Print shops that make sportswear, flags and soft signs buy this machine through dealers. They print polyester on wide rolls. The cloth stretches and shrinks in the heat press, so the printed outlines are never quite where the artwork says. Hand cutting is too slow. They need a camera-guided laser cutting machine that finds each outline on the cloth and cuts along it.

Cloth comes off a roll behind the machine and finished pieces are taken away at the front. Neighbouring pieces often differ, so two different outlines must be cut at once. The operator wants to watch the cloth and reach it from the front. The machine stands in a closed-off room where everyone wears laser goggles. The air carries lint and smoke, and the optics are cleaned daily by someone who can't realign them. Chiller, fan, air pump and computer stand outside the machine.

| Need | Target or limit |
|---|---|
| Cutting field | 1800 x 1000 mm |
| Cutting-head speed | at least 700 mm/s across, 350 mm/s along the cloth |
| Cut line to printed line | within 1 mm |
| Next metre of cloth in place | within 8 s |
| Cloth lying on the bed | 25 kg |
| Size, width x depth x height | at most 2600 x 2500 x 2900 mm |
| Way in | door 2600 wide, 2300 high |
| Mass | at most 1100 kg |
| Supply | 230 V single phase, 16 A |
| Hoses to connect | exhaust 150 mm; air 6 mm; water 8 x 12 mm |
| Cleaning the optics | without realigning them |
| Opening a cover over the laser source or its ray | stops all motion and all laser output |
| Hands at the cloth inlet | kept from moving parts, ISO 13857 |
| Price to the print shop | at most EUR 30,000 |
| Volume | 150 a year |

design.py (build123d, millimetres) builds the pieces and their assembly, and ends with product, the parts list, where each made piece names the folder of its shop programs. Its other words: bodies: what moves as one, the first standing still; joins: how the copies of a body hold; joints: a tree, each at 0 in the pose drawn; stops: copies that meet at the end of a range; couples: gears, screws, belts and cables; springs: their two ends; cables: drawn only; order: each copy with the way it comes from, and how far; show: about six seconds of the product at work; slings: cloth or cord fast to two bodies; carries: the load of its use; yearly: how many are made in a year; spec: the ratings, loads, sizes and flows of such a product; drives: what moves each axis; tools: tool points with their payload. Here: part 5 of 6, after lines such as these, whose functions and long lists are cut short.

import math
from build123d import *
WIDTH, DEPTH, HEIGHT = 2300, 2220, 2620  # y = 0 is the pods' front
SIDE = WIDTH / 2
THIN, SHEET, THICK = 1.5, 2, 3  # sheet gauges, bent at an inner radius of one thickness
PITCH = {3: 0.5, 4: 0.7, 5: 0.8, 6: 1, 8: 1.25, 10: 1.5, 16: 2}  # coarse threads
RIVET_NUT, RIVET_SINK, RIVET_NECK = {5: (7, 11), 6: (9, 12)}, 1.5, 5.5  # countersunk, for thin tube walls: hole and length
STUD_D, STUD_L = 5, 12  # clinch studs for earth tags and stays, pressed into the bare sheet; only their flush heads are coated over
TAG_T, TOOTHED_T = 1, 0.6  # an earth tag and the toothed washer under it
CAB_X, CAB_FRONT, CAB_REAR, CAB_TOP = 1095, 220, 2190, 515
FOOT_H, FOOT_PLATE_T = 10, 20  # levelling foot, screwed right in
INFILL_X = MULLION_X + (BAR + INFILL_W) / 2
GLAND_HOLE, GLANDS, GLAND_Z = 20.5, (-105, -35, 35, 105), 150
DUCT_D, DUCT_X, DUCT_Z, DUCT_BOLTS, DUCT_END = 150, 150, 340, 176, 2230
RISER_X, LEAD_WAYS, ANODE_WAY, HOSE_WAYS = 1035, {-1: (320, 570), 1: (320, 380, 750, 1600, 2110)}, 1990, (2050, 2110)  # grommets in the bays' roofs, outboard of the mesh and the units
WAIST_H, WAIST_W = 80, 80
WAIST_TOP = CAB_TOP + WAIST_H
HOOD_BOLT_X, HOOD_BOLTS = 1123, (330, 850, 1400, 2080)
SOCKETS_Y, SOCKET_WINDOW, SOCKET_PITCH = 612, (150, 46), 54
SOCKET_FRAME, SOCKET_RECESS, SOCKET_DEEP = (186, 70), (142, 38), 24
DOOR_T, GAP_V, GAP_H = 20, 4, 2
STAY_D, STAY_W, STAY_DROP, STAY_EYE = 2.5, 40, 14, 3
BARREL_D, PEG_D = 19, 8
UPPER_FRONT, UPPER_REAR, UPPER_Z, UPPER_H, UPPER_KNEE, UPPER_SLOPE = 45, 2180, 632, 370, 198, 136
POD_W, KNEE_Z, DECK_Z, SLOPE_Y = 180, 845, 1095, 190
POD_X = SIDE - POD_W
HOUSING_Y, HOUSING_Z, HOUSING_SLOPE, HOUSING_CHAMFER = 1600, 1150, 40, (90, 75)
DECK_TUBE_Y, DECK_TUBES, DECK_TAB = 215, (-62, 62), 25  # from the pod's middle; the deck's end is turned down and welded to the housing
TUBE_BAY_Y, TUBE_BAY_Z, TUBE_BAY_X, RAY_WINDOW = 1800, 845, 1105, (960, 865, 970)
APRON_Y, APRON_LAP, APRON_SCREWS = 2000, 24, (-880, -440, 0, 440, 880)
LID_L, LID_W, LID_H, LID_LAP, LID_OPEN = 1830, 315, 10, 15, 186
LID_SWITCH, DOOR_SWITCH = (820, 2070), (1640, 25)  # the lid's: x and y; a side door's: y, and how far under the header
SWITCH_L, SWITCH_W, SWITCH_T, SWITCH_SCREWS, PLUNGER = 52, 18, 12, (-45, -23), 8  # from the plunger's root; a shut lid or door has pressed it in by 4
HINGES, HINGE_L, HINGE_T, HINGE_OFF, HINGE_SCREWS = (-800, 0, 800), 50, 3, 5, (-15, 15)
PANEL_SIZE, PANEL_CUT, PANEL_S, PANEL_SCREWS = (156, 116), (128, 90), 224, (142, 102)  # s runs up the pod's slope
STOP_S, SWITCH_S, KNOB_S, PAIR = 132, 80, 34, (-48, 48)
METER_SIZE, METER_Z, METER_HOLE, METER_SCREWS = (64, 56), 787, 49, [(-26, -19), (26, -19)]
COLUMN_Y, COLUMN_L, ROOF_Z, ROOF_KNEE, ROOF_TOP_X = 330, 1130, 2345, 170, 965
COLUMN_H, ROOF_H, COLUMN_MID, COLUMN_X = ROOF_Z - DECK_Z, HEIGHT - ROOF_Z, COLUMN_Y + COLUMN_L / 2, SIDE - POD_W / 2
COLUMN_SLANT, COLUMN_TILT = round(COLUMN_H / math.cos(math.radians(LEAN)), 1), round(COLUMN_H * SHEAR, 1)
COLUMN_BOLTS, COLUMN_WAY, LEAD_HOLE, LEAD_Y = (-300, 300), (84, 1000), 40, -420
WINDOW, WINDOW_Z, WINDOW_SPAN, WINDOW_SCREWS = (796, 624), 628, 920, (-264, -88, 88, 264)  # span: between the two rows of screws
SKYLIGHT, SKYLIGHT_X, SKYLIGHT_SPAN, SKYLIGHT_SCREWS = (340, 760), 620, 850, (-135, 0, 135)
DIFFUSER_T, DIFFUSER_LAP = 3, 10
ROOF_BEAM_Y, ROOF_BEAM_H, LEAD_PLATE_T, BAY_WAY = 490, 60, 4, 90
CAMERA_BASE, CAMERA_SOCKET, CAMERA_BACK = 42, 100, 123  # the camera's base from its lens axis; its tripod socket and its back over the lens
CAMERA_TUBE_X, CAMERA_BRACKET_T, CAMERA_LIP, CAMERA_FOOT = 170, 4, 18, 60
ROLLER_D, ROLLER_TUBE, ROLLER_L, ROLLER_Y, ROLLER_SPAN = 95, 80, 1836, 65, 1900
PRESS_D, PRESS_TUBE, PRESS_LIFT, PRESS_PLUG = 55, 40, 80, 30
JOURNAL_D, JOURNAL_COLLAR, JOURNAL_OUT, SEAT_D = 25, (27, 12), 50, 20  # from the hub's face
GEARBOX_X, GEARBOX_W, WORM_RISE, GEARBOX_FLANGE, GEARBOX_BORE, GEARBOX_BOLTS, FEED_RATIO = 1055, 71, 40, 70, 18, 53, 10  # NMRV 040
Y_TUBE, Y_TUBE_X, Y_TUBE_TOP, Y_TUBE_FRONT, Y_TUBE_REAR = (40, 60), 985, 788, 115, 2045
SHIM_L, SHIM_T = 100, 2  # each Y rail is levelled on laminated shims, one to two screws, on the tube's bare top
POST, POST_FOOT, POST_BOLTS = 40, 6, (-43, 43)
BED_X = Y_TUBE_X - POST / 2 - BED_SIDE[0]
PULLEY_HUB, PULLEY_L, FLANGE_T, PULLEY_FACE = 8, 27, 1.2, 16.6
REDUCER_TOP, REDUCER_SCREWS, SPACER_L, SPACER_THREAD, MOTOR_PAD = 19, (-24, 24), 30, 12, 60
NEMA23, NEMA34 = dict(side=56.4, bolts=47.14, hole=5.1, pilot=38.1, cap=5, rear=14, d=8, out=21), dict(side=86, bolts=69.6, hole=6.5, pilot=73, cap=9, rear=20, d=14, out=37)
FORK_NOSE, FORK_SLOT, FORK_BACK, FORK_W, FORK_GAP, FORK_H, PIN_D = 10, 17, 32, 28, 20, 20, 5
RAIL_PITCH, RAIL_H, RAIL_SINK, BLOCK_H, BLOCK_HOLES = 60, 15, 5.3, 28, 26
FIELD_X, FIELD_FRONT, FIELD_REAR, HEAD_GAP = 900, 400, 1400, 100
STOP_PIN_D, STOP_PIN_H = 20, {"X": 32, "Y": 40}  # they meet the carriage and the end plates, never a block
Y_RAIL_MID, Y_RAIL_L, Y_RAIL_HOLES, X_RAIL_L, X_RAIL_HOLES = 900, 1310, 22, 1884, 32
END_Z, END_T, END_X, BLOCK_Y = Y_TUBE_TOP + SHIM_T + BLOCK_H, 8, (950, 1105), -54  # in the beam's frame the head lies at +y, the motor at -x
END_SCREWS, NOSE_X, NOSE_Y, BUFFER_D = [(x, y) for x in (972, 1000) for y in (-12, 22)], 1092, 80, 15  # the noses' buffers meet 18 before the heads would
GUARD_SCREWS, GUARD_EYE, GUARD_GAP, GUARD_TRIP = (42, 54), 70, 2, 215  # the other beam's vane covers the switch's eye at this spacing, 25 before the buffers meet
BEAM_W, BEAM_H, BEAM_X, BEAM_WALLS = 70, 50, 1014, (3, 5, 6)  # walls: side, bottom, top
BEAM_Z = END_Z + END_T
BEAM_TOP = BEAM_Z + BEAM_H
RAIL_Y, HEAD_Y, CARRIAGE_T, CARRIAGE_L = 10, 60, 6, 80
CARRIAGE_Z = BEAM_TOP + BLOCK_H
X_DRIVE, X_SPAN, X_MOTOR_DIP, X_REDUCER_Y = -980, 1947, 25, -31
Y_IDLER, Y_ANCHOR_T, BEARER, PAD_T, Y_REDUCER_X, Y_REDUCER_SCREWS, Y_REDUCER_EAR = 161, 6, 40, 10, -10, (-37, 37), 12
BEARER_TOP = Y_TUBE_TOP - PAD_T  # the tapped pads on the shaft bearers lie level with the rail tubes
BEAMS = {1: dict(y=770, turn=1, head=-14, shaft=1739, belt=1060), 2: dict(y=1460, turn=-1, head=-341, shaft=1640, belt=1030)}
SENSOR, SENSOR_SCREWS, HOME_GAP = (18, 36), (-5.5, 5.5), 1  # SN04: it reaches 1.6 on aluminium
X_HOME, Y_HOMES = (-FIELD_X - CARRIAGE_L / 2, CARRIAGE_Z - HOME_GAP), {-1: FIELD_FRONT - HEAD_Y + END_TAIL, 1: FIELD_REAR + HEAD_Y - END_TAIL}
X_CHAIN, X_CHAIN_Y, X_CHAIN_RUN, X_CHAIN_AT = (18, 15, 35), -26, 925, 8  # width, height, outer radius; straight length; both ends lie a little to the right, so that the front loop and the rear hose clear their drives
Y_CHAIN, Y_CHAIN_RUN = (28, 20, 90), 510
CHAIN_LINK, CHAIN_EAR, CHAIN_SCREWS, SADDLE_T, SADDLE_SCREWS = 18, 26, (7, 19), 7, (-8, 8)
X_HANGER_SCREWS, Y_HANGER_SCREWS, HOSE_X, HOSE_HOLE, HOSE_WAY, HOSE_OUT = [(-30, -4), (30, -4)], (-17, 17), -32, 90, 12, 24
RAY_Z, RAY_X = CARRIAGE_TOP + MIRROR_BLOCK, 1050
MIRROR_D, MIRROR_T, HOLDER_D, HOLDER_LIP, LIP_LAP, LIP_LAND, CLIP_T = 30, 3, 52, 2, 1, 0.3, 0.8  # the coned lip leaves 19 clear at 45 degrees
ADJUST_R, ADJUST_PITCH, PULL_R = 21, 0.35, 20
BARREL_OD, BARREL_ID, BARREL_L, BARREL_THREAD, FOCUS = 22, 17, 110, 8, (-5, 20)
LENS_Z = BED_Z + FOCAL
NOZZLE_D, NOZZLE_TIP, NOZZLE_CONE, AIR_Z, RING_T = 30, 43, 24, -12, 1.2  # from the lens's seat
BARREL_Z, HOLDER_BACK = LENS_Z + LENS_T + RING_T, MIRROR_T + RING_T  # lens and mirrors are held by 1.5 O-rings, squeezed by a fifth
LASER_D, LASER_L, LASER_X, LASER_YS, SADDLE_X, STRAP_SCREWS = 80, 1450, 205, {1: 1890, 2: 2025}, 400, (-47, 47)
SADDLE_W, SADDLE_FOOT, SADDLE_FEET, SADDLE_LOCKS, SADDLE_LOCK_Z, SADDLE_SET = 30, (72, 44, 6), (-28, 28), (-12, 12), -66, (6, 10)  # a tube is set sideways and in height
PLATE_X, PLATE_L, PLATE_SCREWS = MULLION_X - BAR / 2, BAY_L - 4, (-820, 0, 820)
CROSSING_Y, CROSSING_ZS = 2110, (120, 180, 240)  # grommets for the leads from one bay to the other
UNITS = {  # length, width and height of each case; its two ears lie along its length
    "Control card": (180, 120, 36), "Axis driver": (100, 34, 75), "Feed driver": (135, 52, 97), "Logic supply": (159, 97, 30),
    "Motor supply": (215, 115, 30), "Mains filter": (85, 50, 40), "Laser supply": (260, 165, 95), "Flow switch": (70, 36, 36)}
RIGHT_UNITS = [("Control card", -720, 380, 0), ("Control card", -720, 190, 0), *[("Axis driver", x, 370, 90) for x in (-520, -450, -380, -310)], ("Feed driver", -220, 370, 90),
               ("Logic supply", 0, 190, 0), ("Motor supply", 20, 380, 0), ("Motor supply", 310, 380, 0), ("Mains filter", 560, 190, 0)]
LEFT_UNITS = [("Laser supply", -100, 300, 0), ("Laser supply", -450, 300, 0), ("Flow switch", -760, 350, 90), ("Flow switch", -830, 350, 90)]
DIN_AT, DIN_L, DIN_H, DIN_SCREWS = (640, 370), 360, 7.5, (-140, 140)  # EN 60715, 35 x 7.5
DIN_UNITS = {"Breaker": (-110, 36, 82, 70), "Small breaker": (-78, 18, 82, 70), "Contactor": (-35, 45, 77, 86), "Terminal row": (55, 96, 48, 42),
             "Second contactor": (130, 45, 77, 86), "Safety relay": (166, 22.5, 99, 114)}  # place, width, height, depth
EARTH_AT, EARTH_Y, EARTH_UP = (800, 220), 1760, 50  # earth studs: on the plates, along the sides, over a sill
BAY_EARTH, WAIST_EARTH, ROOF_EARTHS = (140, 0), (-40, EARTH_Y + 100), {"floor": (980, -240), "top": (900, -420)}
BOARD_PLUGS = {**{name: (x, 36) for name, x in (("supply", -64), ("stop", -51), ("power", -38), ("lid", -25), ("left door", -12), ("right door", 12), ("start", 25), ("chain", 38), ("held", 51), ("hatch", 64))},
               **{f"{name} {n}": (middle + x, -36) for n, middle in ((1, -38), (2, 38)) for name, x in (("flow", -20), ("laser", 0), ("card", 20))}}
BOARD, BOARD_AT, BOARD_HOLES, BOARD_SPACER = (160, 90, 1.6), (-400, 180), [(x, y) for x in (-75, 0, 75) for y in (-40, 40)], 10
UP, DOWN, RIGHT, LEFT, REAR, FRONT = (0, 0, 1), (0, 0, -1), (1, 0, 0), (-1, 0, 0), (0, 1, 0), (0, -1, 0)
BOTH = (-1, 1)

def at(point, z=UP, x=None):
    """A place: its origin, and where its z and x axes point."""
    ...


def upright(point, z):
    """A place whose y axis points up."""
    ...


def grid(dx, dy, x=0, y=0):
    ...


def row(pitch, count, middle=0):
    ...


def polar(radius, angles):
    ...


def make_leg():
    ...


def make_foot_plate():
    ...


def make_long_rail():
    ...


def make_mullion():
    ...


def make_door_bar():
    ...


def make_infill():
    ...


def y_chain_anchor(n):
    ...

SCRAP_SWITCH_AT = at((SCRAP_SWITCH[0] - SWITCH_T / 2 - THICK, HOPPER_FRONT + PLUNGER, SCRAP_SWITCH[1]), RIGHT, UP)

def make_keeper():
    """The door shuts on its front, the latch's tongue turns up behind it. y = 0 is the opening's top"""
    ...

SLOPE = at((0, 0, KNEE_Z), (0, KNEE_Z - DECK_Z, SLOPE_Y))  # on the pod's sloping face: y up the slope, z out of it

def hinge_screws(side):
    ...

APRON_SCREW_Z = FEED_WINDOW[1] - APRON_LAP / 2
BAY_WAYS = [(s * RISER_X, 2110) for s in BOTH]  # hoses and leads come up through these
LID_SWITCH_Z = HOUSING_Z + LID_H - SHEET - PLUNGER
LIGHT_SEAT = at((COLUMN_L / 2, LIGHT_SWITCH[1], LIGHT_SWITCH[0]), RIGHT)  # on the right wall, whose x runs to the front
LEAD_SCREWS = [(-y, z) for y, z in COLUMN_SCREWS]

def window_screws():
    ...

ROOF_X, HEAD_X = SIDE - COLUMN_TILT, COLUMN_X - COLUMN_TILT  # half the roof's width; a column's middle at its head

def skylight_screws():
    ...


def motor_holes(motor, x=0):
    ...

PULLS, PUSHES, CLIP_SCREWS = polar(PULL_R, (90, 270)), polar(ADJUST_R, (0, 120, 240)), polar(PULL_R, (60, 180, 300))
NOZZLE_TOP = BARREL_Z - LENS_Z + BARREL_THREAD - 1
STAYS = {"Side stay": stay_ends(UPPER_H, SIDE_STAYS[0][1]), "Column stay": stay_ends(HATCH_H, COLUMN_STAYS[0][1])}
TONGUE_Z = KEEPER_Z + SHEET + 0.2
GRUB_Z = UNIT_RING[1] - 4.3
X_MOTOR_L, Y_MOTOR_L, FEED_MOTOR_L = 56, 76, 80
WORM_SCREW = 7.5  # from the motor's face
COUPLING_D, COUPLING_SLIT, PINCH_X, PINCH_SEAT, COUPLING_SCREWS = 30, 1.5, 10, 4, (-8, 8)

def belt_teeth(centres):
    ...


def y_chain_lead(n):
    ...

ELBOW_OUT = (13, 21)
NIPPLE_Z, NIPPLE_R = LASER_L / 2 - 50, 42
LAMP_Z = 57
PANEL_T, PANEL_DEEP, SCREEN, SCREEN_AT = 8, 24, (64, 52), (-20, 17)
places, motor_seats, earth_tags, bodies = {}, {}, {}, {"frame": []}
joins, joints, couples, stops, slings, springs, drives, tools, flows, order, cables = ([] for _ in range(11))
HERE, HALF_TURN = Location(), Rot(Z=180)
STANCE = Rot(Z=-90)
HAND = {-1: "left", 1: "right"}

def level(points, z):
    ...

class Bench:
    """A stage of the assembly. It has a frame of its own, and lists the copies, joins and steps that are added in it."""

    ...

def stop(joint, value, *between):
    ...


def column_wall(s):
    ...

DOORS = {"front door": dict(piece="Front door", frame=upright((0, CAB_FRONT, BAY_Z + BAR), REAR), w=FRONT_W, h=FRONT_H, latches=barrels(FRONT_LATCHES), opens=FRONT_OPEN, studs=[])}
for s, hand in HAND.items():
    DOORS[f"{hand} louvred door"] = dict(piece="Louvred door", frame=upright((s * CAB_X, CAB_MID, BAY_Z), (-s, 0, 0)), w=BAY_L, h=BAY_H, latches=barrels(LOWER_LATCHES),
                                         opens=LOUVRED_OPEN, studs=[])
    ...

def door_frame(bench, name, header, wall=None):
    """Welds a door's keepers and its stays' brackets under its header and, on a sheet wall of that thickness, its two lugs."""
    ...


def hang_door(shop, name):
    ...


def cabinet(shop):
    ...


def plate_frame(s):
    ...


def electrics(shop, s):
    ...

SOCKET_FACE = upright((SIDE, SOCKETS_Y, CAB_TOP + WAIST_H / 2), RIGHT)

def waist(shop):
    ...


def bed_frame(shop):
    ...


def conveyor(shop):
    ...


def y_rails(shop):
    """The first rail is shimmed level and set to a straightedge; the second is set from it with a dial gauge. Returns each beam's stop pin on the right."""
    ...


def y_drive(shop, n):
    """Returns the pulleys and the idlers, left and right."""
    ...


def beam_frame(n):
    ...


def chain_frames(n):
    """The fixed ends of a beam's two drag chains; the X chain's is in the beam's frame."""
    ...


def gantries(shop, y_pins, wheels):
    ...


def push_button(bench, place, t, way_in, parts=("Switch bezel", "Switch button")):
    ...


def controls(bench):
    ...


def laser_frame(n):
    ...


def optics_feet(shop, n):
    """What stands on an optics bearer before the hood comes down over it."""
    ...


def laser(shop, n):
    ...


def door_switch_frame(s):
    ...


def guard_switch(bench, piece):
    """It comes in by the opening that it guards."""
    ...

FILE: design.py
def hood(shop):
    body = shop.aside()
    housing = body.put("Tube housing")
    lid_switch, decks = body.on(upright((*LID_SWITCH, LID_SWITCH_Z), RIGHT)), {}
    lid_switch.put("Switch plate", HERE, FRONT, 700, weld=[housing])
    bay = body.put("Tube bay", HERE, [(0, -10, 0), (0, 0, -700)], weld=[housing])
    for s, hand in HAND.items():
        middle = s * COLUMN_X
        wall = body.put(f"{hand.title()} side wall", upright((s * SIDE, 0, 0), (-s, 0, 0)), (s, 0, 0), weld=[housing])
        deck = decks[s] = body.put(f"{hand.title()} deck", Pos(X=middle), (-s, 0, 0), 220, weld=[wall, housing])
        for x in DECK_TUBES[::-s]:
            body.put("Deck tube", Pos(middle + x, 0, DECK_Z - SHEET), (-s, 0, 0), 220, weld=[deck])
        body.put("Deck lip", upright((s * POD_X - SHEET * (s < 0), 0, 0), RIGHT), (-s, 0, 0), weld=[deck])
        door_frame(body, f"{hand} side door", wall, SHEET)
        body.put("Door switch plate", door_switch_frame(s), (-s, 0, 0), 40, weld=[wall])
    guard_switch(lid_switch, "Lid switch")  # switches, grommets and controls go in once the hood is welded and coated
    body.grommets("Bay grommet", level(BAY_WAYS, TUBE_BAY_Z + SHEET), bay, DOWN)
    for s, deck in decks.items():
        guard_switch(body.on(door_switch_frame(s)), "Door switch")
        body.put("Deck grommet", Pos(s * COLUMN_X, COLUMN_MID + LEAD_Y, DECK_Z), UP, 30, snap=[deck])
    controls(body.on(Pos(X=COLUMN_X)))
    shop.fit("hood", body, UP, 600)
    for s in BOTH:
        shop.bolt("Cap screw M6x16", "Shaft washer", [(s * HOOD_BOLT_X, y, WAIST_TOP + SHEET) for y in HOOD_BOLTS], UP, [(0, 0, 30), (s * 100, 0, 0)])
    shop.put("Feed apron", HERE, REAR, 250)
    shop.screw("Button screw M4x8", [(x, DEPTH + SHEET, APRON_SCREW_Z) for x in APRON_SCREWS], REAR)
    return housing


def hang_lid(shop, housing):
    lid, pin = shop.aside(body="lid"), (0, TUBE_BAY_Y - HINGE_OFF, HOUSING_Z + LID_H + HINGE_T)
    cover = lid.put("Lid", at((0, TUBE_BAY_Y, HOUSING_Z + LID_H), DOWN, LEFT))
    for x in HINGES:
        lid.step([lid.copy("Hinge leaf", Pos(x, *pin[1:])), lid.copy("Hinge base", Pos(x, *pin[1:]), "frame")])
    lid.screw("Button screw M4x8", level(hinge_screws(1), pin[2]))
    shop.fit("lid", lid)
    shop.screw("Button screw M4x8", level(hinge_screws(-1), HOUSING_Z + HINGE_T))
    shop.joint("lid", "hinge", pin, RIGHT, range=[0, LID_OPEN], holds_by="hand")  # open, it lies on the housing's front edge
    for end in (0, LID_OPEN):
        stop("lid", end, cover, housing)


# Arch
def light_panel(bench, kind, screws, lamps, way):
    """z = 0 is the wall's lit face, z runs into the arch; the screws go into the lamps' feet or into nuts."""
    back = THIN + DIFFUSER_T
    bench.put(f"{kind} diffuser", Pos(Z=THIN), way(THIN + DIFFUSER_T / 2))
    bench.several(f"{kind} lamp", [Pos(Z=back) * place for place in lamps], way(back + LAMP_Z / 2 + 7))
    bench.screw("Button screw M4x10", level(screws, 0), DOWN)
    spare = [p for p in screws if all(abs((place.inverse() * Pos(p)).position.Y) > 1 for place in lamps)]
    bench.several("Nut M4", [Pos(*p, back) for p in spare], way(back))


def window_frame(s):
    return column_wall(s) * at((0, WINDOW_Z, POD_W), DOWN, LEFT)


def column(shop, s):
    body = shop.aside()
    outer = body.on(column_wall(s))
    wall = outer.put(f"{HAND[s].title()} column wall")
    for x, z in ((COLUMN_X, DECK_Z), (HEAD_X, ROOF_Z - THICK)):
        body.put("Column plate", Pos(s * x, COLUMN_MID, z), (-s, 0, 0), 220, weld=[wall])
    door_frame(body, f"{HAND[s]} column door", wall, THIN)
    outer.put("Column inner wall", Pos(Z=POD_W - THIN), weld=[wall])
    light_panel(body.on(window_frame(s)), "Column", window_screws(), [Pos(Y=y) for y in WINDOW_SCREWS[1:3]], lambda z: [(0, 0, POD_W / 2 - z), (0, COLUMN_SLANT, 0)])
    if s > 0:
        out = [(0, 0, 40), (-200, 0, 0), (0, 250, 0), (0, 0, -200)]  # by the door's opening
        seat = LIGHT_SEAT.inverse()
        push_button(outer, LIGHT_SEAT, THIN, [(0, 0, -20), *[(seat * Pos(move)).position - seat.position for move in out]])
        outer.put("Lead plate", Pos(Z=THIN), out)
        outer.screw("Button screw M4x6", level(LEAD_SCREWS, 0), DOWN)
    shop.fit("column", body)
    for x in DECK_TUBES:
        shop.screw("Cap screw M6x20", [(s * COLUMN_X + x, COLUMN_MID + y, DECK_Z + THICK) for y in COLUMN_BOLTS], UP, [(-x, 0, 0), (0, 0, 200), (s * 200, 0, 0)])


def roof(shop):
    origin = Pos(0, COLUMN_MID, ROOF_Z)
    inner, outer = (HEAD_X + x for x in DECK_TUBES)
    under, cover = shop.aside(origin), shop.aside(origin)
    floor = under.put("Roof floor")
    beams = [under.put("Roof beam", Pos(0, s * ROOF_BEAM_Y, THIN), weld=[floor]) for s in BOTH]
    for s in BOTH:
        under.put("Roof cleat", Pos(s * inner, 0, THIN), weld=[floor, *beams])
    tubes = [under.put("Camera tube", Pos(s * CAMERA_TUBE_X, 0, THIN), weld=[floor, *beams]) for s in BOTH]
    under.put("Camera bracket", Pos(Y=CAMERA_BASE), weld=tubes)
    for s in BOTH:
        under.put("Roof grommet", Pos(s * HEAD_X, LEAD_Y, THIN), UP, 30, snap=[floor])
        light_panel(under.on(Pos(X=s * SKYLIGHT_X)), "Roof", skylight_screws(), [Rot(Z=90)], lambda z: [(0, 0, 100)])
    under.put("Camera", HERE, [(0, -CAMERA_LIP - 2, 0), (0, 0, 150)])
    under.screw("Camera screw", [(0, CAMERA_BASE + CAMERA_BRACKET_T, CAMERA_SOCKET)], REAR)
    top = cover.put("Roof top")
    faces = [cover.put("Roof face", upright((0, s * (COLUMN_L / 2 - THIN), 0), (0, s, 0)), (0, s, 0), weld=[top]) for s in BOTH]
    for s in BOTH:
        cover.put("Cover cleat", Pos(s * outer, 0, THIN), DOWN, weld=faces)
    for title, group, x in (("roof floor", under, inner), ("roof cover", cover, outer)):
        shop.fit(title, group, UP, 200)
        for s in BOTH:
            shop.screw("Cap screw M6x16", [(s * x, COLUMN_MID + y, ROOF_Z - THICK) for y in COLUMN_BOLTS], DOWN, [(s * (HEAD_X - x), 0, 0), (0, 0, -350), (s * 250, 0, 0)])


def machine():
    shop = Bench(steps=order)
    cabinet(shop)
    for name in ("front door", "left louvred door", "right louvred door"):
        hang_door(shop, name)
    for s in BOTH:
        electrics(shop, s)
    waist(shop)
    bed_frame(shop)
    pins = y_rails(shop)
    wheels = {n: y_drive(shop, n) for n in (2, 1)}
    conveyor(shop)
    gantries(shop, pins, wheels)
    for n in BEAMS:
        optics_feet(shop, n)
    housing = hood(shop)
    for n in (2, 1):
        laser(shop, n)
    for hand in HAND.values():
        hang_door(shop, f"{hand} side door")
    hang_lid(shop, housing)
    for s in BOTH:
        column(shop, s)
    roof(shop)
    for hand in HAND.values():
        hang_door(shop, f"{hand} column door")


machine()


# ---------------------------------------------------------------- cables and hoses
# Cable ties, the bays' trunking and the hoses' clips are left out
TRUNK_Z, UNDER_RAIL, POD_FLOOR, LANE = 262, 718, 680, 8
ANODE_ZS = (440, 750)  # the anode leads run over the supplies, and under the optics bearers
WAY_LANES = [(0, 0), *polar(8.5, range(0, 360, 60))]  # seven leads to a grommet
POWER, SIGNAL, EARTH, RED, AIR, WATER = "black rubber", "grey plastic", "green plastic", "red rubber", "#d86a70 plastic", "white rubber"
CARDS, DRIVERS, LOGIC, MOTOR_SUPPLIES, FILTER = (0, 1), {"X1": 2, "Y1": 3, "X2": 4, "Y2": 5, "feed": 6}, 7, (8, 9), 10  # places in RIGHT_UNITS
CARD_OF = {"X1": 0, "Y1": 0, "feed": 0, "X2": 1, "Y2": 1}
taken = {}


def lane(name):
    """The next free lane of a trunk, or the next free terminal of a unit."""
    taken[name] = taken.get(name, -1) + 1
    return taken[name]


def spot(frame, *point):
    return tuple((frame * Pos(point)).position)


def cable(d, finish, *way):
    """way: corners (with a fourth number, their radius), and the name of the body that carries those that follow."""
    body, corners, through = "frame", [], []
    for item in way:
        if isinstance(item, str):
            body = item
            continue
        corner = Vector(spot(STANCE, *item[:3]))
        if not corners or (corner - corners[-1][1]).length > d:
            corners.append((body, corner, item[3] if len(item) > 3 else 3.5 * d))
    for k, ((body, a, ra), (next_body, b, rb)) in enumerate(zip(corners, corners[1:])):
        ra, rb, length = ra * (k > 0), rb * (k < len(corners) - 2), (b - a).length
        heading, fit = (b - a) / length, min(1, length / (ra + rb or 1))
        ends = [(body, a + heading * ra * fit), (next_body, b - heading * rb * fit)]
        through += [[owner, [round(c, 1) for c in p], [round(c, 3) for c in heading]] for owner, p in ends[:1 + (length - ra - rb > 1)]]
    cables.append({"d": d, "finish": finish, "through": through})


def terminal(k, s=1, edge=None):
    name, x, y, turn = (RIGHT_UNITS if s > 0 else LEFT_UNITS)[k]
    length, width, height = UNITS[name]
    edge = edge or (1 if "driver" in name else -1)
    return spot(plate_frame(s) * Pos(x, y) * Rot(Z=turn), row(7.5, int(length / 7.5) - 3)[lane((k, s, edge))], edge * (width / 2 - 7), height - 12)


def din_terminal(name, edge, poles):
    x, width, height, depth = DIN_UNITS[name]
    return spot(plate_frame(1) * Pos(DIN_AT), x + row(width / poles, poles)[lane((name, edge)) % poles], edge * height * 0.39, depth * 0.7)


def mains():
    return din_terminal("Terminal row", -1, 12)


def small_mains():
    return din_terminal("Small breaker", -1, 2)


def contactor(edge=-1, name="Contactor"):
    return din_terminal(name, edge, 4)


def safety_relay(edge=1):
    return din_terminal("Safety relay", edge, 4)


def plug(name):
    return spot(plate_frame(1) * Pos(BOARD_AT), *BOARD_PLUGS[name], BOARD_SPACER + BOARD[2])


def trunk(s):
    k = lane(("trunk", s))
    return s * (PLATE_X + 135 + LANE * (k // 6)), TRUNK_Z + LANE * (k % 6)


def bay(start, end, riser=False):
    """From a terminal along the trunks, behind the hopper if need be, to another terminal or to the top of a riser."""
    s, other = (int(math.copysign(1, p[0])) for p in (start, end))
    x, z = trunk(s)
    way = [start, (x, *start[1:]), (x, start[1], z)]
    if other != s:
        (hole, k), far = divmod(lane("crossing"), len(WAY_LANES)), trunk(other)
        y, low = CROSSING_Y + WAY_LANES[k][0], CROSSING_ZS[hole] + WAY_LANES[k][1]
        way += [(x, CROSSING_Y - 60, z), (x, y, low), (far[0], y, low), (far[0], CROSSING_Y - 60, far[1])]
        x, z = far
    return way + [(x, end[1], z), (end[0], end[1], z) if riser else (x, *end[1:]), end]


def roof_lane(s, y):
    """A free lane in the nearest grommet of a bay's roof."""
    hole = min((way for way in LEAD_WAYS[s] if taken.get((s, way), 0) < len(WAY_LANES) - 1), key=lambda way: abs(way - y))
    dx, dy = WAY_LANES[lane((s, hole))]
    return s * RISER_X + dx, hole + dy


def rise(start, s, y, z):
    """Up through a bay's roof to that height, and on to y if that is far."""
    x, hole_y = roof_lane(s, y)
    return bay(start, (x, hole_y, z), riser=True) + [(x, y, z)] * (abs(y - hole_y) > 45)


def gland(s, k):
    """From outside through a gland; returns the way, whose last point is its end in the bay."""
    x = s * (INFILL_X + GLANDS[k])
    return [(x, DUCT_END, GLAND_Z), (x, CROSSING_Y - 100, GLAND_Z)]


def motor_plug(name):
    motor, length = {"X": (NEMA23, X_MOTOR_L), "Y": (NEMA23, Y_MOTOR_L), "f": (NEMA34, FEED_MOTOR_L)}[name[0]]
    return [spot(motor_seats[name], 0, -motor["side"] / 2 - 4 - out, motor["rear"] / 2 - length) for out in (28, 0)]


def through_chain(frame, chain, run, lead, offset, mover, out=30):
    """out: from the moving end to the corner where the lead turns away."""
    _, height, r = chain
    far, low, high = (lead - run) / 2 - r + height / 2, height / 2 + 0.5, 2 * r - height / 2
    return [spot(frame, 45, offset, low), (*spot(frame, far, offset, low), r - height / 2), (*spot(frame, far, offset, high), r - height / 2),
            spot(frame, far + r + 10, offset, high), mover, spot(frame, lead + out + 2 * abs(offset), offset, high)]


def to_beam(start, n, offset):
    """Up to a beam's Y chain, through it, and round the end plate's outer edge."""
    s, frame = -BEAMS[n]["turn"], chain_frames(n)[0]
    y, chain = y_chain_anchor(n) - 170 - offset, through_chain(frame, Y_CHAIN, Y_CHAIN_RUN, y_chain_lead(n), offset, f"beam {n}")
    _, exit_y, exit_z = chain[-1]
    return [*rise(start, s, y, POD_FLOOR - 20), (chain[0][0], y + 50, POD_FLOOR - 20), *chain, (s * (END_X[1] + 11), exit_y - 20, exit_z + 10), (s * (END_X[1] + 11), exit_y - 20, BEAM_Z + 22)]


def to_pod(start, x, *end):
    x = max(x, Y_TUBE_X + POST / 2 + 6)
    return [*rise(start, 1, sum(LEAD_WAYS[1][:2]) / 2, POD_FLOOR), (x, CAB_FRONT + 50, POD_FLOOR), (x, end[0][1], POD_FLOOR), *end]


def behind_slope(x, s, depth):
    return [spot(Pos(X=COLUMN_X) * SLOPE, x, s, -depth - out) for out in (40, 0)]


def supply_cables():
    cable(11, POWER, *gland(1, 0), *bay(gland(1, 0)[1], din_terminal("Breaker", -1, 2))[2:])
    for start, end in ((din_terminal("Breaker", 1, 2), terminal(FILTER, edge=1)), (terminal(FILTER), din_terminal("Terminal row", 1, 12)), (mains(), contactor(1)), (contactor(), contactor(1, "Second contactor")),
                       (mains(), din_terminal("Small breaker", 1, 2)), (small_mains(), terminal(LOGIC)),
                       *[(contactor(-1, "Second contactor"), terminal(k)) for k in MOTOR_SUPPLIES], *[(contactor(-1, "Second contactor"), terminal(k, -1)) for k in (0, 1)]):
        cable(7, POWER, *bay(start, end))
    for end in (terminal(CARDS[0]), terminal(CARDS[1]), plug("supply")):
        cable(4, RED, *bay(terminal(LOGIC), end))
    for name in ("chain", "held"):
        cable(4, SIGNAL, *bay(plug(name), safety_relay()))
    for name in ("Contactor", "Second contactor"):
        cable(4, SIGNAL, *bay(safety_relay(-1), contactor(1, name)))
    cable(4, SIGNAL, *bay(terminal(CARDS[0]), terminal(CARDS[1], edge=1)))


def tag(sheet, out=0):
    """The crimp of a sheet's earth tag, or a point on its wire that stands so far off the sheet."""
    return spot(earth_tags[sheet].frame, 0, 45 if out else 19, out or TAG_T)

def earth_wires():
    def wire(start, end, *way):
        """From one sheet's tag to another's."""
        cable(3, EARTH, tag(start), tag(start, 25), *way, tag(end, 20), tag(end))

    for sheet in ("Control plate-1", "Supply plate-1", "Bay floor-2"):
        cable(3, EARTH, *bay(mains(), tag(sheet, 25)), tag(sheet))
    for sheet, z in (("Right waist-1", CAB_TOP + WAIST_H / 2), ("Right side wall-1", WAIST_TOP + 45)):
        cable(3, EARTH, *rise(mains(), 1, tag(sheet, 25)[1], z), tag(sheet, 25), tag(sheet))
    hole_y, under_deck = COLUMN_MID + LEAD_Y, DECK_Z - 62
    for k, (s, hand) in enumerate(HAND.items(), 1):
        wall, column_sheet, x, hole_x = f"{hand.title()} side wall-1", f"{hand.title()} column wall-1", s * (NOSE_X + 15), s * (COLUMN_X + 8)
        for kind, fixed in (("louvred", f"Bay floor-{k}"), ("side", wall), ("column", column_sheet)):  # a loop lets the door swing
            door = f"{hand} {kind} door"
            panel = DOORS[door]["panel"]
            side = math.copysign(35, (earth_tags[panel].frame.inverse() * Pos(tag(fixed, 25))).position.X)
            wire(fixed, panel, spot(earth_tags[panel].frame, side, 110, 40), door, spot(earth_tags[panel].frame, 0, 110, 30))
        wire(wall, column_sheet, (x, EARTH_Y + 80, UPPER_Z + 30), (x, EARTH_Y - 70, TUBE_BAY_Z - 40), (x, EARTH_Y - 70, under_deck),
             (hole_x, hole_y + 60, under_deck), (hole_x, hole_y, under_deck), (hole_x, hole_y, DECK_Z + 40))
    x, y, z = tag("Lid-1", 20)
    wire("Tube bay-1", "Lid-1", (x + 30, y + 60, z - 60), "lid", (x + 30, y + 40, z - 10))
    wire("Right column wall-1", "Roof floor-1", *[(x + 8, hole_y, z) for x, z in ((COLUMN_X, DECK_Z + 90), (HEAD_X, ROOF_Z - 80), (HEAD_X, ROOF_Z + 45))])
    wire("Roof floor-1", "Roof top-1", (ROOF_EARTHS["top"][0], hole_y + 110, ROOF_Z + 150))


def drive_cables():
    for name, k in DRIVERS.items():
        cable(5, RED, *bay(terminal(MOTOR_SUPPLIES[CARD_OF[name]]), terminal(k)))
        cable(4, SIGNAL, *bay(terminal(CARD_OF[name], edge=1), terminal(k)))
    out, socket = motor_plug("feed")
    cable(7, POWER, *rise(terminal(DRIVERS["feed"]), -1, CAB_FRONT + 100, out[2] - 10), (*out[:2], out[2] - 10), socket)
    for n, spec in BEAMS.items():
        s, beam, card, edge = -spec["turn"], beam_frame(n), CARDS[n - 1], -END_X[1] - 11
        (out, socket), y = motor_plug(f"Y{n}"), (BEAMS[1]["shaft"] + BEAMS[2]["shaft"]) / 2 - s * LANE
        cable(6, POWER, *rise(terminal(DRIVERS[f"Y{n}"]), 1, y, UNDER_RAIL), (BED_X, y, UNDER_RAIL), (BED_X, y, BEARER_TOP + 10), (out[0] + 60, y, BEARER_TOP + 10), (out[0] + 60, y, out[2]), out, socket)
        x, y, tail_z = s * (Y_TUBE_X - Y_TUBE[0] / 2 - 3), Y_HOMES[s] - s * 40, END_Z - HOME_GAP - SENSOR[1] - 6
        cable(4, POWER, *rise(terminal(card), s, y, UNDER_RAIL), (x - s * 8, y, UNDER_RAIL), (x, Y_HOMES[s], tail_z - 25), (x, Y_HOMES[s], tail_z))
        cable(6, POWER, *to_beam(terminal(DRIVERS[f"X{n}"]), n, -8), *motor_plug(f"X{n}"))
        cable(4, POWER, *to_beam(terminal(card), n, 8), spot(beam, edge, 15, BEAM_Z + 14), spot(beam, -NOSE_X, 15, BEAM_Z + 12), spot(beam, -NOSE_X, GUARD_EYE - SENSOR[0] / 2, BEAM_Z + 12))
        tail = (X_HOME[0], BEAM_W / 2 + 3, X_HOME[1] - SENSOR[1] - 6)
        cable(4, POWER, *to_beam(terminal(card), n, 3.5), spot(beam, edge, tail[1], BEAM_Z + 16), spot(beam, *tail[:2], BEAM_Z + 16), spot(beam, *tail))


def air_hoses():
    for n, spec in BEAMS.items():
        turn, x, beam, inside, over = spec["turn"], spec["head"], beam_frame(n), BEAM_Z + 22, RAY_Z + 65
        entry, chain = gland(1, n), through_chain(beam * chain_frames(n)[1], X_CHAIN, X_CHAIN_RUN, 12 + turn * x, 0, f"head {n}", HOSE_OUT)
        elbow = (x - NOZZLE_D / 2 - ELBOW_OUT[0], HEAD_Y, LENS_Z + AIR_Z + ELBOW_OUT[1])
        cable(6, AIR, *entry, *to_beam(entry[1], n, -2)[2:], *[spot(beam, *p) for p in ((-END_X[1] - 11, 15, inside), (-FIELD_X, 15, inside), (-FIELD_X / 2, X_CHAIN_Y, inside),
              (turn * (HOSE_HOLE + 3), X_CHAIN_Y, inside), (turn * (HOSE_HOLE + 3), X_CHAIN_Y, BEAM_TOP + X_CHAIN[1] / 2))], *chain[1:], (*chain[-1][:2], over),
              spot(beam, x + HOSE_X, HEAD_Y, over), spot(beam, x + HOSE_X, HEAD_Y, CARRIAGE_Z - 40), f"barrel {n}", spot(beam, *elbow[:2], elbow[2] + 25), spot(beam, *elbow))


def control_cables():
    behind = CAB_FRONT - 15  # they rise behind the Y idlers
    for d, start, lane_x, end in ((6, terminal(CARDS[0]), NOSE_X, behind_slope(0, PANEL_S, PANEL_DEEP)), (5, plug("stop"), NOSE_X - 10, behind_slope(0, STOP_S, 44 + SHEET)),
                                  (5, plug("start"), COLUMN_X + PAIR[0], behind_slope(PAIR[0], SWITCH_S, 44 + SHEET)), (5, plug("power"), COLUMN_X + PAIR[1], behind_slope(PAIR[1], SWITCH_S, 44 + SHEET))):
        cable(d, SIGNAL, *to_pod(start, lane_x, (lane_x, behind, end[0][2]), *end))
    for k, x in enumerate(PAIR):
        cable(4, SIGNAL, *to_pod(terminal(k, -1), COLUMN_X + x, *behind_slope(x, KNOB_S, 14 + SHEET)))
        back = spot(SOCKET_FACE, (0.5 - k) * SOCKET_PITCH, 0, THIN - SOCKET_DEEP - 26)
        cable(5, SIGNAL, *rise(terminal(CARDS[0]), 1, back[1], back[2]), back)


def guard_cables():
    (x, y), tail_z = LID_SWITCH, LID_SWITCH_Z - SWITCH_L
    x += THICK + SWITCH_T / 2
    cable(4, SIGNAL, *rise(plug("lid"), 1, BAY_WAYS[1][1], tail_z - 40), (x, y, tail_z - 40), (x, y, tail_z))
    for s, hand in HAND.items():  # they rise outside the Y belts
        out, tail = (spot(door_switch_frame(s), 0, -SWITCH_L - off, THICK + SWITCH_T / 2) for off in (20, 0))
        x, y = s * (SIDE - 32), tail[1] + 70
        cable(4, SIGNAL, *rise(plug(f"{hand} door"), s, y, POD_FLOOR), (x, y, POD_FLOOR), (x, y, out[2]), (out[0], y, out[2]), out, tail)


def anode_lead(k, cap, low):
    """28 kV: from the top of its supply by a way and a grommet that it shares with no low-voltage lead."""
    name, x, y, _ = LEFT_UNITS[k]
    (_, width, height), (over, under) = UNITS[name], ANODE_ZS
    start = spot(plate_frame(-1), x, y + width / 2, height / 2)
    x, y = (2 * k - 1) * LANE - RISER_X, BAY_WAYS[0][1] - 26
    cable(7, RED, start, (*start[:2], over), (x, start[1], over), (x, ANODE_WAY, over), (x, ANODE_WAY, under), (x, y, under), (x, y, low), (cap[0], y, low), (*cap[:2], low), cap)


def laser_lines():
    for k, n in enumerate(BEAMS):
        tube_frame, (way_x, way_y), meter_x = laser_frame(n), BAY_WAYS[0], COLUMN_X + PAIR[k]
        cable(4, SIGNAL, *bay(terminal(CARDS[k], edge=1), terminal(k, -1)))
        cable(4, SIGNAL, *bay(plug(f"laser {n}"), terminal(k, -1)))
        cable(4, SIGNAL, *bay(plug(f"card {n}"), terminal(CARDS[k])))
        _, x, y, _ = LEFT_UNITS[2 + k]
        length, _, height = UNITS["Flow switch"]
        cable(4, SIGNAL, *bay(plug(f"flow {n}"), spot(plate_frame(-1), x, y, height)))
        anode, cathode = spot(tube_frame, 0, -19, 13 - LASER_L / 2), spot(tube_frame, BEAMS[n]["turn"] * 19, 0, LASER_L / 2 - 13)
        anode_lead(k, anode, TUBE_BAY_Z + 15 + LANE * (1 - k))
        down, back, low = roof_lane(1, way_y), way_y + 30 + LANE * k, TUBE_BAY_Z + 15 + LANE * k  # the return passes over the anode leads and lies behind them
        cable(3, POWER, cathode, (cathode[0], back, RAY_Z), (cathode[0], back, low), (RISER_X - 80, back, low), (*down, low),
              *to_pod((*down, TRUNK_Z), meter_x - 12, (meter_x - 12, 80, METER_Z), (meter_x - 12, 38, METER_Z)))
        cable(3, POWER, *to_pod(terminal(k, -1), meter_x + 12, (meter_x + 12, 80, METER_Z), (meter_x + 12, 38, METER_Z)))
        # The flow switch is in the return, so that it also drops when a hose comes off or the jacket cracks
        outlet, inlet = (spot(plate_frame(-1), x, y + s * (length / 2 + 3), height - 10) for s in BOTH)
        feed, drain = gland(-1, k), gland(-1, 2 + k)
        cable(12, WATER, outlet, (*outlet[:2], GLAND_Z), (drain[0][0], outlet[1], GLAND_Z), drain[0])
        for s, lower in ((-1, [feed[0], (feed[0][0], HOSE_WAYS[k] - 50, GLAND_Z)]), (1, [inlet, (*inlet[:2], CAB_TOP - 80)])):
            nipple, z = spot(tube_frame, 0, NIPPLE_R, s * NIPPLE_Z), RAY_Z + 90 + 14 * lane("water")
            through, up = (way_x + 7 * s, HOSE_WAYS[k]), (way_x + 18 * s, way_y + 2 + 18 * k)
            cable(12, WATER, *lower, (*through, lower[1][2]), (*through, WAIST_TOP), (*up, Y_TUBE_TOP - 30), (*up, z), (nipple[0], up[1], z), (*nipple[:2], z), nipple)


def arch_cables():
    hole_y, under_deck = COLUMN_MID + LEAD_Y, DECK_Z - 70

    def to_column(start, x, dy):
        return to_pod(start, x, (x, CAB_FRONT - 10, under_deck), (COLUMN_X, hole_y - 80, under_deck), (COLUMN_X, hole_y + dy, under_deck), (COLUMN_X, hole_y + dy, DECK_Z + 60))

    def to_roof(s, dy):
        return [(s * HEAD_X, hole_y + dy, ROOF_Z - 80), (s * HEAD_X, hole_y + dy, ROOF_Z + 70)]

    switch = [spot(column_wall(1) * LIGHT_SEAT, 0, 0, -44 - THIN - out) for out in (30, 0)]
    cable(6, POWER, *to_column(small_mains(), NOSE_X + 23, -10), *switch)
    entry, side = gland(1, 3), (57, COLUMN_MID, ROOF_Z + CAMERA_SOCKET)
    cable(6, POWER, *entry, *to_column(entry[1], NOSE_X + 8, 10)[2:], *to_roof(1, 10), (160, hole_y + 10, side[2]), (160, *side[1:]), side)
    ends = {s: [[spot(window_frame(s), -s * (WINDOW_SPAN / 2 - 22 + out), y, THIN + DIFFUSER_T + LAMP_Z) for out in (40, 0)] for y in WINDOW_SCREWS[1:3]]
            + [[(s * SKYLIGHT_X, COLUMN_MID - SKYLIGHT_SPAN / 2 + 22 - out, ROOF_Z + THIN + DIFFUSER_T + LAMP_Z) for out in (40, 0)]] for s in BOTH}
    cable(6, POWER, *switch[::-1], *ends[1][0])
    cable(6, POWER, *ends[1][2][::-1], *ends[-1][2])
    for s in BOTH:
        cable(6, POWER, *ends[s][0][::-1], *ends[s][1])
        cable(6, POWER, *ends[s][1][::-1], *to_roof(s, -10), *ends[s][2])


def scrap_cable():
    """Through a crossing's grommet, and forward under the hopper to the hatch's switch."""
    start, tail = plug("hatch"), spot(SCRAP_SWITCH_AT, 0, -SWITCH_L, THICK + SWITCH_T / 2)
    (hole, k), (x, z), inside = divmod(lane("crossing"), len(WAY_LANES)), trunk(1), PLATE_X - 40
    y, low = CROSSING_Y + WAY_LANES[k][0], CROSSING_ZS[hole] + WAY_LANES[k][1]
    cable(4, SIGNAL, start, (x, *start[1:]), (x, start[1], z), (x, CROSSING_Y - 60, z), (x, y, low), (inside, y, low), (inside, y, tail[2]),
          (inside, tail[1] + 60, tail[2]), (tail[0], tail[1] + 60, tail[2]), tail)


for harness in (supply_cables, earth_wires, drive_cables, air_hoses, control_cables, guard_cables, laser_lines, arch_cables, scrap_cable):
    harness()


# ---------------------------------------------------------------- parts list
WHITE, BLUE, BLACK, ANODISED, BRIGHT = "#e6e4f0 paint", "#1f56b0 paint", "black paint", "#17171a anodised", "zinc steel"
TUBE, SHEET_STEEL, ALLOY = "mild steel S235", "steel DC01", "aluminium 6061-T6"
MADE = [
    (TUBE, WHITE, ["Leg", "Foot plate", "Long rail", "Side sill", "Top rail", "Plate rail", "Mullion", "Door bar", "Cross tube", "Bed bearer", "Right shoe", "Left shoe", "Pivot lug",
                   "Deck tube", "Roof beam", "Camera tube", "Roof cleat", "Cover cleat", "Bracket foot", "Bracket cap", "Duct", "Camera bracket"]),
    (SHEET_STEEL, WHITE, ["Infill", "Service panel", "Exhaust panel", "Bay floor", "Left bay roof", "Right bay roof", "Right waist", "Left waist", "Socket plate", "Socket frame", "Shoe cap", "Pod angle", "Hopper", "Hopper front", "Hopper rear", "Scrap hatch",
                          "Switch plate", "Door switch plate", "Hatch switch plate", "Nip guard", "Feed apron", "Duct flange", "Keeper", "Stay bracket", "Left side wall", "Right side wall", "Left deck", "Right deck", "Deck lip", "Tube housing",
                          "Tube bay", "Left column wall", "Right column wall", "Column inner wall", "Column plate", "Lead plate", "Column door", "Roof top", "Roof face", "Roof floor",
                          "Roller bracket"]),
    (SHEET_STEEL, BLUE, ["Front door", "Louvred door", "Left side door", "Right side door", "Lid"]),
    (SHEET_STEEL, BLACK, ["Gearbox bracket", "Guard vane", "X hanger", "Y hanger", "Clamp cap", "Bed baffle", "Bed skirt"]),
    (TUBE, BLACK, ["Left rail tube", "Right rail tube", "Post", "Post foot", "Idler anchor", "Shaft bearer", "Bed side", "Bed bar", "Bed strip", "Take-up plate", "Jack plate", "Mirror shelf",
                   "Bearing pad", "Reducer pad", "Optics bearer", "Torque arm"]),
    (TUBE, "steel", ["Roller tube", "Press tube", "Roller hub", "Journal", "Drive journal", "Press journal"]),
    ("galvanised steel DX51D", BRIGHT, ["Control plate", "Supply plate"]),
    ("steel C45", "steel", ["X spindle", "Y spindle"]),
    ("hardened shaft steel", "steel", ["Half shaft"]),
    ("aluminium 6063-T6", ANODISED, ["Beam"]),
    (ALLOY, ANODISED, ["End plate", "X reducer plate", "Y reducer plate", "Shaft bracket", "Idler fork", "Carriage", "Mirror block", "Mirror holder", "Short post", "Tall post", "Post socket",
                       "Head tube", "Lens barrel", "Nozzle"]),
    (ALLOY, "aluminium", ["Press block", "Bearing spacer", "Inner spacer"]),
    ("spring steel", "steel", ["Mirror spring"]),
    ("stainless spring steel 301", "stainless steel", ["Mirror clip"]),
    ("acrylic", "#b4b2d4 plastic", ["Column diffuser", "Roof diffuser"]),
    ("acetal (POM)", "black plastic", ["Mesh guide"]),
    ("FR4", "green plastic", ["Interlock board"]),
]
NOZZLE_SEAT = BARREL_Z - LENS_Z


def thread(d, points, along, depth, male=False, pitch=None):
    return [{"male": male, "d": d, "pitch": pitch or PITCH[d], "from": list(Vector(p)), "to": list(Vector(p) + Vector(along) * depth)} for p in points]


def stud(d, length, pitch=None, along=DOWN):
    return thread(d, [(0, 0, 0)], along, length, True, pitch)


def bore(d, length, pitch, along=UP):
    return thread(d, [(0, 0, 0)], along, length, False, pitch)


def pulley_screw(inner, outer):
    return thread(4, [(0, inner, PULLEY_HUB / 2)], REAR, outer - inner)


def bought(name, material, finish, grams, threads=(), **more):
    return {"bought": name, "material": material, "finish": finish, "grams": grams, **({"threads": threads} if threads else {}), **more}


STEEL, ZINC, BRASS, NYLON, CHROME, DARK, GREY = "steel", "zinc", "brass", "PA6", "chrome", "black plastic", "#8b8f96 plastic"
STANDARD = {"Cap screw": "ISO4762", "Button screw": "ISO7380", "Countersunk screw": "ISO10642", "Hex bolt": "ISO4017", "Set screw": "ISO4026", "Nut": "ISO4032", "Lock nut": "ISO7040",
            "Clinch nut": "CLINCH", "Washer": "ISO7089"}
X_MOTOR, Y_MOTOR, FEED_MOTOR = "stepper motor NEMA 23, 1.2 N m, 3 A", "stepper motor NEMA 23, 1.9 N m, 3 A", "stepper motor NEMA 34, 4.5 N m, 4.2 A"
GEARBOX, BEARING_UNIT, IDLER = "worm gearbox NMRV 040, 10:1, hollow shaft 18", "oval flange bearing unit UCFL204", "toothed idler HTD 3M, 24 teeth, on ball bearings"
LATCH, LOCK, HINGE, MESH = "flush cabinet latch, quarter turn, with key", "cam lock, quarter turn", "cabinet hinge 50, cranked", "wire mesh conveyor belt 1820 wide"
X_DRAG, Y_DRAG, KEYPAD = "drag chain 10 x 15", "drag chain 15 x 25", "laser control panel with display and keys, 24 V"
LASER, SADDLE = "CO2 glass laser tube 100 W, water cooled", "laser tube saddle 80, lined with rubber, adjustable in height"
BUTTON, START, E_STOP = "latching push button 22 mm, lit", "momentary push button 22 mm, lit", "emergency stop button 22 mm"
BOUGHT = {
    "Foot": bought("levelling foot M16 x 60", STEEL, BRIGHT, 195, thread(16, [(0, 0, FOOT_H)], UP, 60, True)),
    "Gland": bought("cable gland M20", NYLON, DARK, 9, stud(20, 10, 1.5)),
    "Gland nut": bought("lock nut M20 x 1.5", NYLON, DARK, 2, bore(20, 5, 1.5)),
    "Latch": bought(LATCH, ZINC, "#a4a6ad paint", 110, stud(BARREL_D, DOOR_T - 1, 1, UP)),
    "Latch spindle": bought(LATCH, ZINC, BRIGHT, 7, thread(4, [(0, 0, TONGUE_Z + 2.8)], DOWN, 10)),
    "Lock": bought(LOCK, ZINC, "#2a2a30 paint", 40, stud(BARREL_D, DOOR_T - 1, 1, UP)),
    "Lock spindle": bought(LOCK, ZINC, BRIGHT, 7, thread(4, [(0, 0, TONGUE_Z + 2.8)], DOWN, 10)),
    "Latch nut": bought("panel nut M19 x 1", STEEL, BRIGHT, 4, bore(BARREL_D, 4, 1)),
    "Latch tongue": bought("latch cam 44", STEEL, BRIGHT, 24),
    "Lock tongue": bought("latch cam 18", STEEL, BRIGHT, 13),
    "Hinge base": bought(HINGE, ZINC, DARK, 42), "Hinge leaf": bought(HINGE, ZINC, DARK, 27),
    "Shoulder screw": bought("shoulder screw 6 x 4, M5", STEEL, "blackened steel", 5, stud(5, 9)),
    **{f"Rivet nut M{d}": bought(f"blind rivet nut M{d}, countersunk, sheet 1.5-4", STEEL, BRIGHT, d - 3, thread(d, [(0, 0, -RIVET_NECK)], DOWN, length - RIVET_NECK)) for d, (_, length) in RIVET_NUT.items()},
    **{name: {"bought": f"STUD M{STUD_D}x{STUD_L}", "finish": finish} for name, finish in (("White stud", WHITE), ("Blue stud", BLUE))},  # the colour is the head's; the thread stays bright
    "Bearing stud": {"bought": "STUD M10x30"},
    "Toothed washer": bought("serrated lock washer DIN 6798 A 5.3", STEEL, BRIGHT, 0.3),
    **{name: bought(f"rubber grommet for a {hole} mm hole, {t} mm panel", "rubber", "black rubber", round(hole / 6), flexible=True)
       for name, hole, t in (("Deck grommet", LEAD_HOLE, SHEET), ("Roof grommet", LEAD_HOLE, THIN), ("Plate grommet", LEAD_HOLE, THICK), ("Bay grommet", BAY_WAY, SHEET))},
    **{name: bought(f"door stay, wire rope {STAY_D} x {length} with two eyes", "steel cord", "stainless steel", round(length / 30), flexible=True) for name, (*_, length) in STAYS.items()},
    "Shaft washer": bought("washer 6.6 x 24 x 2", STEEL, BRIGHT, 7),
    "Guide washer": bought("washer 5.3 x 15 x 1.2", STEEL, BRIGHT, 1.4),
    "Rail shim": bought(f"laminated shim {SHIM_L} x {RAIL_H} x {SHIM_T}, peels by 0.05", STEEL, STEEL, 23),
    "Adjuster": bought(f"fine adjusting screw M4 x {ADJUST_PITCH} x 14, knurled", BRASS, BRASS, 6, stud(4, 14, ADJUST_PITCH)),
    "Focus screw": bought("knurled thumb screw M4 x 10", BRASS, BRASS, 7, stud(4, 10)),
    "Knob screw": bought("knurled knob screw M6 x 110", STEEL, DARK, 40, stud(6, 110)),
    "Camera screw": bought("tripod screw 1/4-20", STEEL, "stainless steel", 24, stud(6.35, 9, 1.27)),
    "Motor spacer": bought(f"round standoff 7 x {SPACER_L}, M4 at both ends", STEEL, BRIGHT, 7, bore(4, SPACER_THREAD, PITCH[4]) + thread(4, [(0, 0, SPACER_L)], DOWN, SPACER_THREAD)),
    "Board spacer": bought("spacer sleeve 3.2 x 6 x 10", NYLON, "white plastic", 0.3),
    "Idler pin": {"bought": f"ISO2338 {PIN_D}x{FORK_W}"},
    "Key": bought("parallel key DIN 6885 A 6 x 6 x 32", STEEL, STEEL, 9),
    "Buffer": bought("rubber buffer 15 x 15 with M4 stud", "rubber", "black rubber", 6, stud(4, 6)),
    **{f"{axis} stop pin": bought(f"stop pin {STOP_PIN_D} x {height}, rubber on a steel core, with M6 stud", "rubber", "black rubber", 1.5 * height, stud(6, 8)) for axis, height in STOP_PIN_H.items()},
    "Arm bush": bought("top-hat bush 16, rubber on a steel sleeve", "rubber", "black rubber", 3),
    "X rail": bought(f"profile rail HGR15 x {X_RAIL_L}", STEEL, STEEL, 2730), "Y rail": bought(f"profile rail HGR15 x {Y_RAIL_L}", STEEL, STEEL, 1900),
    "Rail block": bought("ball rail block HGH15CA", STEEL, STEEL, 180, thread(4, level(grid(BLOCK_HOLES, BLOCK_HOLES), BLOCK_H), DOWN, 5)),
    **{f"Bearing {ring} ring": {"bought": "BEARING 6001", "clearance": "C3"} for ring in ("outer", "inner")},  # 6001-2RS C3: both rings sit tight, so it has the wider clearance
    "Bearing housing": bought(BEARING_UNIT, "cast iron", "#2f4f6f paint", 400),
    "Bearing insert": bought(BEARING_UNIT, STEEL, STEEL, 75, thread(6, [(0, SEAT_D / 2, GRUB_Z)], REAR, 4.1)),
    "X motor": bought(X_MOTOR, STEEL, BLACK, 520), "X rotor": bought(X_MOTOR, STEEL, STEEL, 200),
    "Y motor": bought(Y_MOTOR, STEEL, BLACK, 750), "Y rotor": bought(Y_MOTOR, STEEL, STEEL, 300),
    "Feed motor": bought(FEED_MOTOR, STEEL, BLACK, 1650), "Feed rotor": bought(FEED_MOTOR, STEEL, STEEL, 700),
    "Gearbox": bought(GEARBOX, "aluminium", "#7f93ad paint", 1500, thread(6, [(GEARBOX_FLANGE, y + WORM_RISE, z) for y, z in motor_holes(NEMA34)], LEFT, 12)
                      + thread(6, level(grid(GEARBOX_BOLTS, GEARBOX_BOLTS), GEARBOX_W / 2), DOWN, 12)),
    "Worm wheel": bought(GEARBOX, "bronze", "bronze", 550), "Worm": bought(GEARBOX, STEEL, STEEL, 260, thread(4, [(0, NEMA34["d"] / 2 - 0.5, WORM_SCREW)], REAR, 5.5)),
    "Motor pulley": bought("timing pulley HTD 3M, 24 teeth, bore 8", "aluminium", "aluminium", 20, pulley_screw(4, 9)),
    "Drive pulley": bought("timing pulley HTD 3M, 24 teeth, bore 12", "aluminium", "aluminium", 18, pulley_screw(6, 11)),
    "Large pulley": bought("timing pulley HTD 3M, 72 teeth, bore 12, one flange", "aluminium", "aluminium", 134, pulley_screw(6, 12)),
    "Idler": bought(IDLER, "aluminium", "aluminium", 15), "Idler core": bought(IDLER, STEEL, STEEL, 8),
    "Coupling": bought("rigid clamp coupling 12 x 12, slit", "aluminium", "aluminium", 42, thread(4, [(PINCH_X, -COUPLING_SLIT / 2, z) for z in COUPLING_SCREWS], FRONT, 10)),
    "Stage belt": bought("timing belt HTD 330-3M-15", "rubber", "black rubber", 12, flexible=True),
    **{name: bought(f"timing belt HTD 3M-15, {teeth} teeth", "rubber", "black rubber", round(teeth * 0.11), flexible=True) for name, teeth in (
        ("X belt", belt_teeth(X_SPAN)), ("Front Y belt", belt_teeth(BEAMS[1]["shaft"] - Y_IDLER)), ("Rear Y belt", belt_teeth(BEAMS[2]["shaft"] - Y_IDLER)))},
    "Belt clamp": bought("toothed clamp plate HTD 3M", "aluminium", ANODISED, 18),
    "Front X chain": bought(X_DRAG, NYLON, DARK, 135), "Rear X chain": bought(X_DRAG, NYLON, DARK, 135),
    "Left Y chain": bought(Y_DRAG, NYLON, DARK, 150), "Right Y chain": bought(Y_DRAG, NYLON, DARK, 150),
    "X chain end": bought(X_DRAG, NYLON, DARK, 6, thread(3, [(x, 0, 0) for x in SADDLE_SCREWS], DOWN, SADDLE_T)),
    "Y chain end": bought(Y_DRAG, NYLON, DARK, 8, thread(3, [(x, 0, 0) for x in SADDLE_SCREWS], DOWN, SADDLE_T)),
    "Mesh chains": bought(MESH, "stainless steel", "stainless steel", 3500, flexible=True),
    "Mesh wires": bought(MESH, "stainless steel", "#5c5a5e paint", 11200, flexible=True),
    "Roller sleeve": bought(f"rubber roller cover {ROLLER_D} on {ROLLER_TUBE}, vulcanised on and ground", "rubber", "#b02a30 rubber", 4500),
    "Press sleeve": bought(f"rubber roller cover {PRESS_D} on {PRESS_TUBE}, vulcanised on and ground", "rubber", "#a8242c rubber", 2450),
    "Mirror": bought("laser mirror 30 x 3, silicon, gold coated", "glass", "gold", 5),
    "Lens": bought("zinc selenide lens 20, f 50.8", "glass", "#e0a820 plastic", 3.5),
    "Lens ring": {"bought": "ORING 17x1.5"}, "Mirror ring": {"bought": "ORING 27x1.5"},
    "Air elbow": bought("push-in elbow M5 for 6 mm hose", BRASS, "#2a62c8 plastic", 7, stud(5, 4)),
    "Laser tube": bought(LASER, "glass", "clear", 3900), "Laser cap": bought(LASER, "aluminium", "aluminium", 55),
    "Anode boot": bought("high-voltage boot 38 with a neck of 32, 40 kV", "silicone rubber", "red rubber", 40),
    "Saddle foot": bought(SADDLE, "aluminium", ANODISED, 75),
    "Tube saddle": bought(SADDLE, NYLON, DARK, 130, thread(4, [(0, y, -1) for y in STRAP_SCREWS], DOWN, 14) + thread(5, [(SADDLE_W / 2, y, SADDLE_LOCK_Z) for y in SADDLE_LOCKS], LEFT, 14)),
    "Tube strap": bought("strap for laser tube saddle 80", NYLON, DARK, 11),
    "Camera": bought("reflex camera 18 megapixel with 18-55 lens, 8 V", "PC", DARK, 690, thread(6.35, [(0, CAMERA_BASE, CAMERA_SOCKET)], FRONT, 7, pitch=1.27)),
    **{name: bought(f"LED batten {screws + 20}, 230 V 12 W", "PC", "white plastic", 200, thread(4, [(s * screws / 2, 0, 0) for s in BOTH], UP, 5))
       for name, screws in (("Column lamp", WINDOW_SPAN), ("Roof lamp", SKYLIGHT_SPAN))},
    "Home switch": bought("inductive proximity switch SN04, 24 V", "ABS", "#e8b020 plastic", 25),
    **{name: bought("plunger limit switch, 24 V", "ABS", DARK, 25) for name in ("Lid switch", "Door switch", "Hatch switch")},
    "Guard switch": bought("inductive proximity switch, flat, top sensing 4 mm, 24 V", "ABS", DARK, 25),
    # The units' own mounting holes differ from make to make; each is drawn with two ears
    "Control card": bought("laser motion controller, 24 V 10 W", "ABS", "#30343c plastic", 450),
    "Axis driver": bought("stepper driver DM542, 48 V 4.2 A", "aluminium", DARK, 230),
    "Feed driver": bought("stepper driver DM860, 48 V 7.2 A", "aluminium", DARK, 510),
    "Logic supply": bought("enclosed power supply 230 V to 24 V 6.5 A", "aluminium", "aluminium", 480),
    "Motor supply": bought("enclosed power supply 230 V to 48 V 7.3 A", "aluminium", "aluminium", 760),
    "Mains filter": bought("mains filter 230 V 20 A", STEEL, BRIGHT, 250),
    "Laser supply": bought("high-voltage supply for a 100 W CO2 tube, 230 V 650 W", "aluminium", "#2858a8 paint", 2400),
    "Flow switch": bought("water flow switch, 10 mm hose, 24 V", "ABS", "#d8d8d0 plastic", 90),
    "DIN rail": bought(f"mounting rail EN 60715 35 x 7.5 x {DIN_L}", STEEL, BRIGHT, 108),
    "Breaker": bought("circuit breaker, 2 poles, 230 V 16 A", NYLON, "#dcdcd8 plastic", 210),
    "Small breaker": bought("circuit breaker, 1 pole and neutral, 230 V 6 A", NYLON, "#dcdcd8 plastic", 110),
    **{name: bought("contactor 18 A with mirror contact, coil 24 V 5.4 W", NYLON, GREY, 380) for name in ("Contactor", "Second contactor")},
    "Safety relay": bought("safety relay 24 V, monitored start, 3 contacts", NYLON, "#e8c020 plastic", 180),
    "Terminal row": bought("terminal blocks for mounting rail, 12 poles, 32 A", NYLON, GREY, 140),
    "Earth tag": bought("ring terminal M5, 2.5 mm2", "copper", "tin", 2),
    "Keypad": bought(KEYPAD, "ABS", "#8c9aa4 plastic", 260, thread(3, grid(*PANEL_SCREWS), UP, 5)),
    "Screen": bought(KEYPAD, "glass", DARK, 16), "Panel keys": bought(KEYPAD, "PET", "#3f9f90 plastic", 4),
    "Switch bezel": bought(BUTTON, ZINC, CHROME, 35, stud(22, 14, 1.5)), "Switch button": bought(BUTTON, "PC", "#b01824 plastic", 3),
    "Start bezel": bought(START, ZINC, CHROME, 35, stud(22, 14, 1.5)), "Start button": bought(START, "PC", "#b01824 plastic", 3),
    "Stop collar": bought(E_STOP, NYLON, "#f0c020 plastic", 22, stud(22, 14, 1.5)), "Stop head": bought(E_STOP, NYLON, "#d0201c plastic", 20),
    "Contact block": bought("contact block with fixing ring, 1 NO + 1 NC, 230 V 10 A", NYLON, DARK, 35, bore(22, 13, 1.5, DOWN)),
    "Potentiometer": bought("potentiometer 5 kOhm", STEEL, BRIGHT, 22, stud(10, 7, 0.75, UP)),
    "Potentiometer nut": bought("panel nut M10 x 0.75", STEEL, BRIGHT, 1, bore(10, 2, 0.75)),
    "Current knob": bought("control knob for a 6 mm shaft", "ABS", "#6c7078 plastic", 6),
    "Meter": bought("panel meter 85C1, 30 mA", "ABS", "#c8ccd8 plastic", 70, thread(3, METER_SCREWS, UP, 6)),
    "Data socket": bought("panel feed-through socket 22 mm, USB or RJ45", NYLON, DARK, 14, stud(22, 26, 1)),
    "Socket nut": bought("panel nut M22 x 1", NYLON, DARK, 1, bore(22, 4, 1)),
}


def parts_list():
    pieces = {name: {"folder": name.lower().replace(" ", "_").replace("-", "_"), "material": material, "finish": finish} for material, finish, names in MADE for name in names}
    pieces["Lens barrel"]["threads"] = stud(BARREL_OD, BARREL_THREAD, 1, UP)
    pieces["Nozzle"]["threads"] = thread(BARREL_OD, [(0, 0, NOZZLE_SEAT)], UP, NOZZLE_TOP - NOZZLE_SEAT, pitch=1) + thread(5, [(-NOZZLE_D / 2, 0, AIR_Z)], RIGHT, (NOZZLE_D - BARREL_ID) / 2)
    pieces["Mirror holder"]["threads"] = thread(4, level(PUSHES, HOLDER_BACK), DOWN, HOLDER_BACK + HOLDER_LIP, pitch=ADJUST_PITCH)
    for name in places:
        kind, _, size = name.rpartition(" ")
        if kind in STANDARD:
            pieces[name] = {"bought": f"{STANDARD[kind]} {size}"}
    return {**pieces, **BOUGHT}


def copies(name, piece):
    return [place * piece for place in places[name]]


if __name__ == "__main__":
    assembly = Compound(children=[
        *copies("Leg", make_leg()),  # Leg
        *copies("Long rail", make_long_rail()),  # Long rail
        *copies("Mullion", make_mullion()),  # Mullion
        *copies("Foot plate", make_foot_plate()),  # Foot plate
        *copies("Infill", make_infill()),  # Infill
        *copies("Door bar", make_door_bar()),  # Door bar
        *copies("Keeper", make_keeper()),  # Keeper
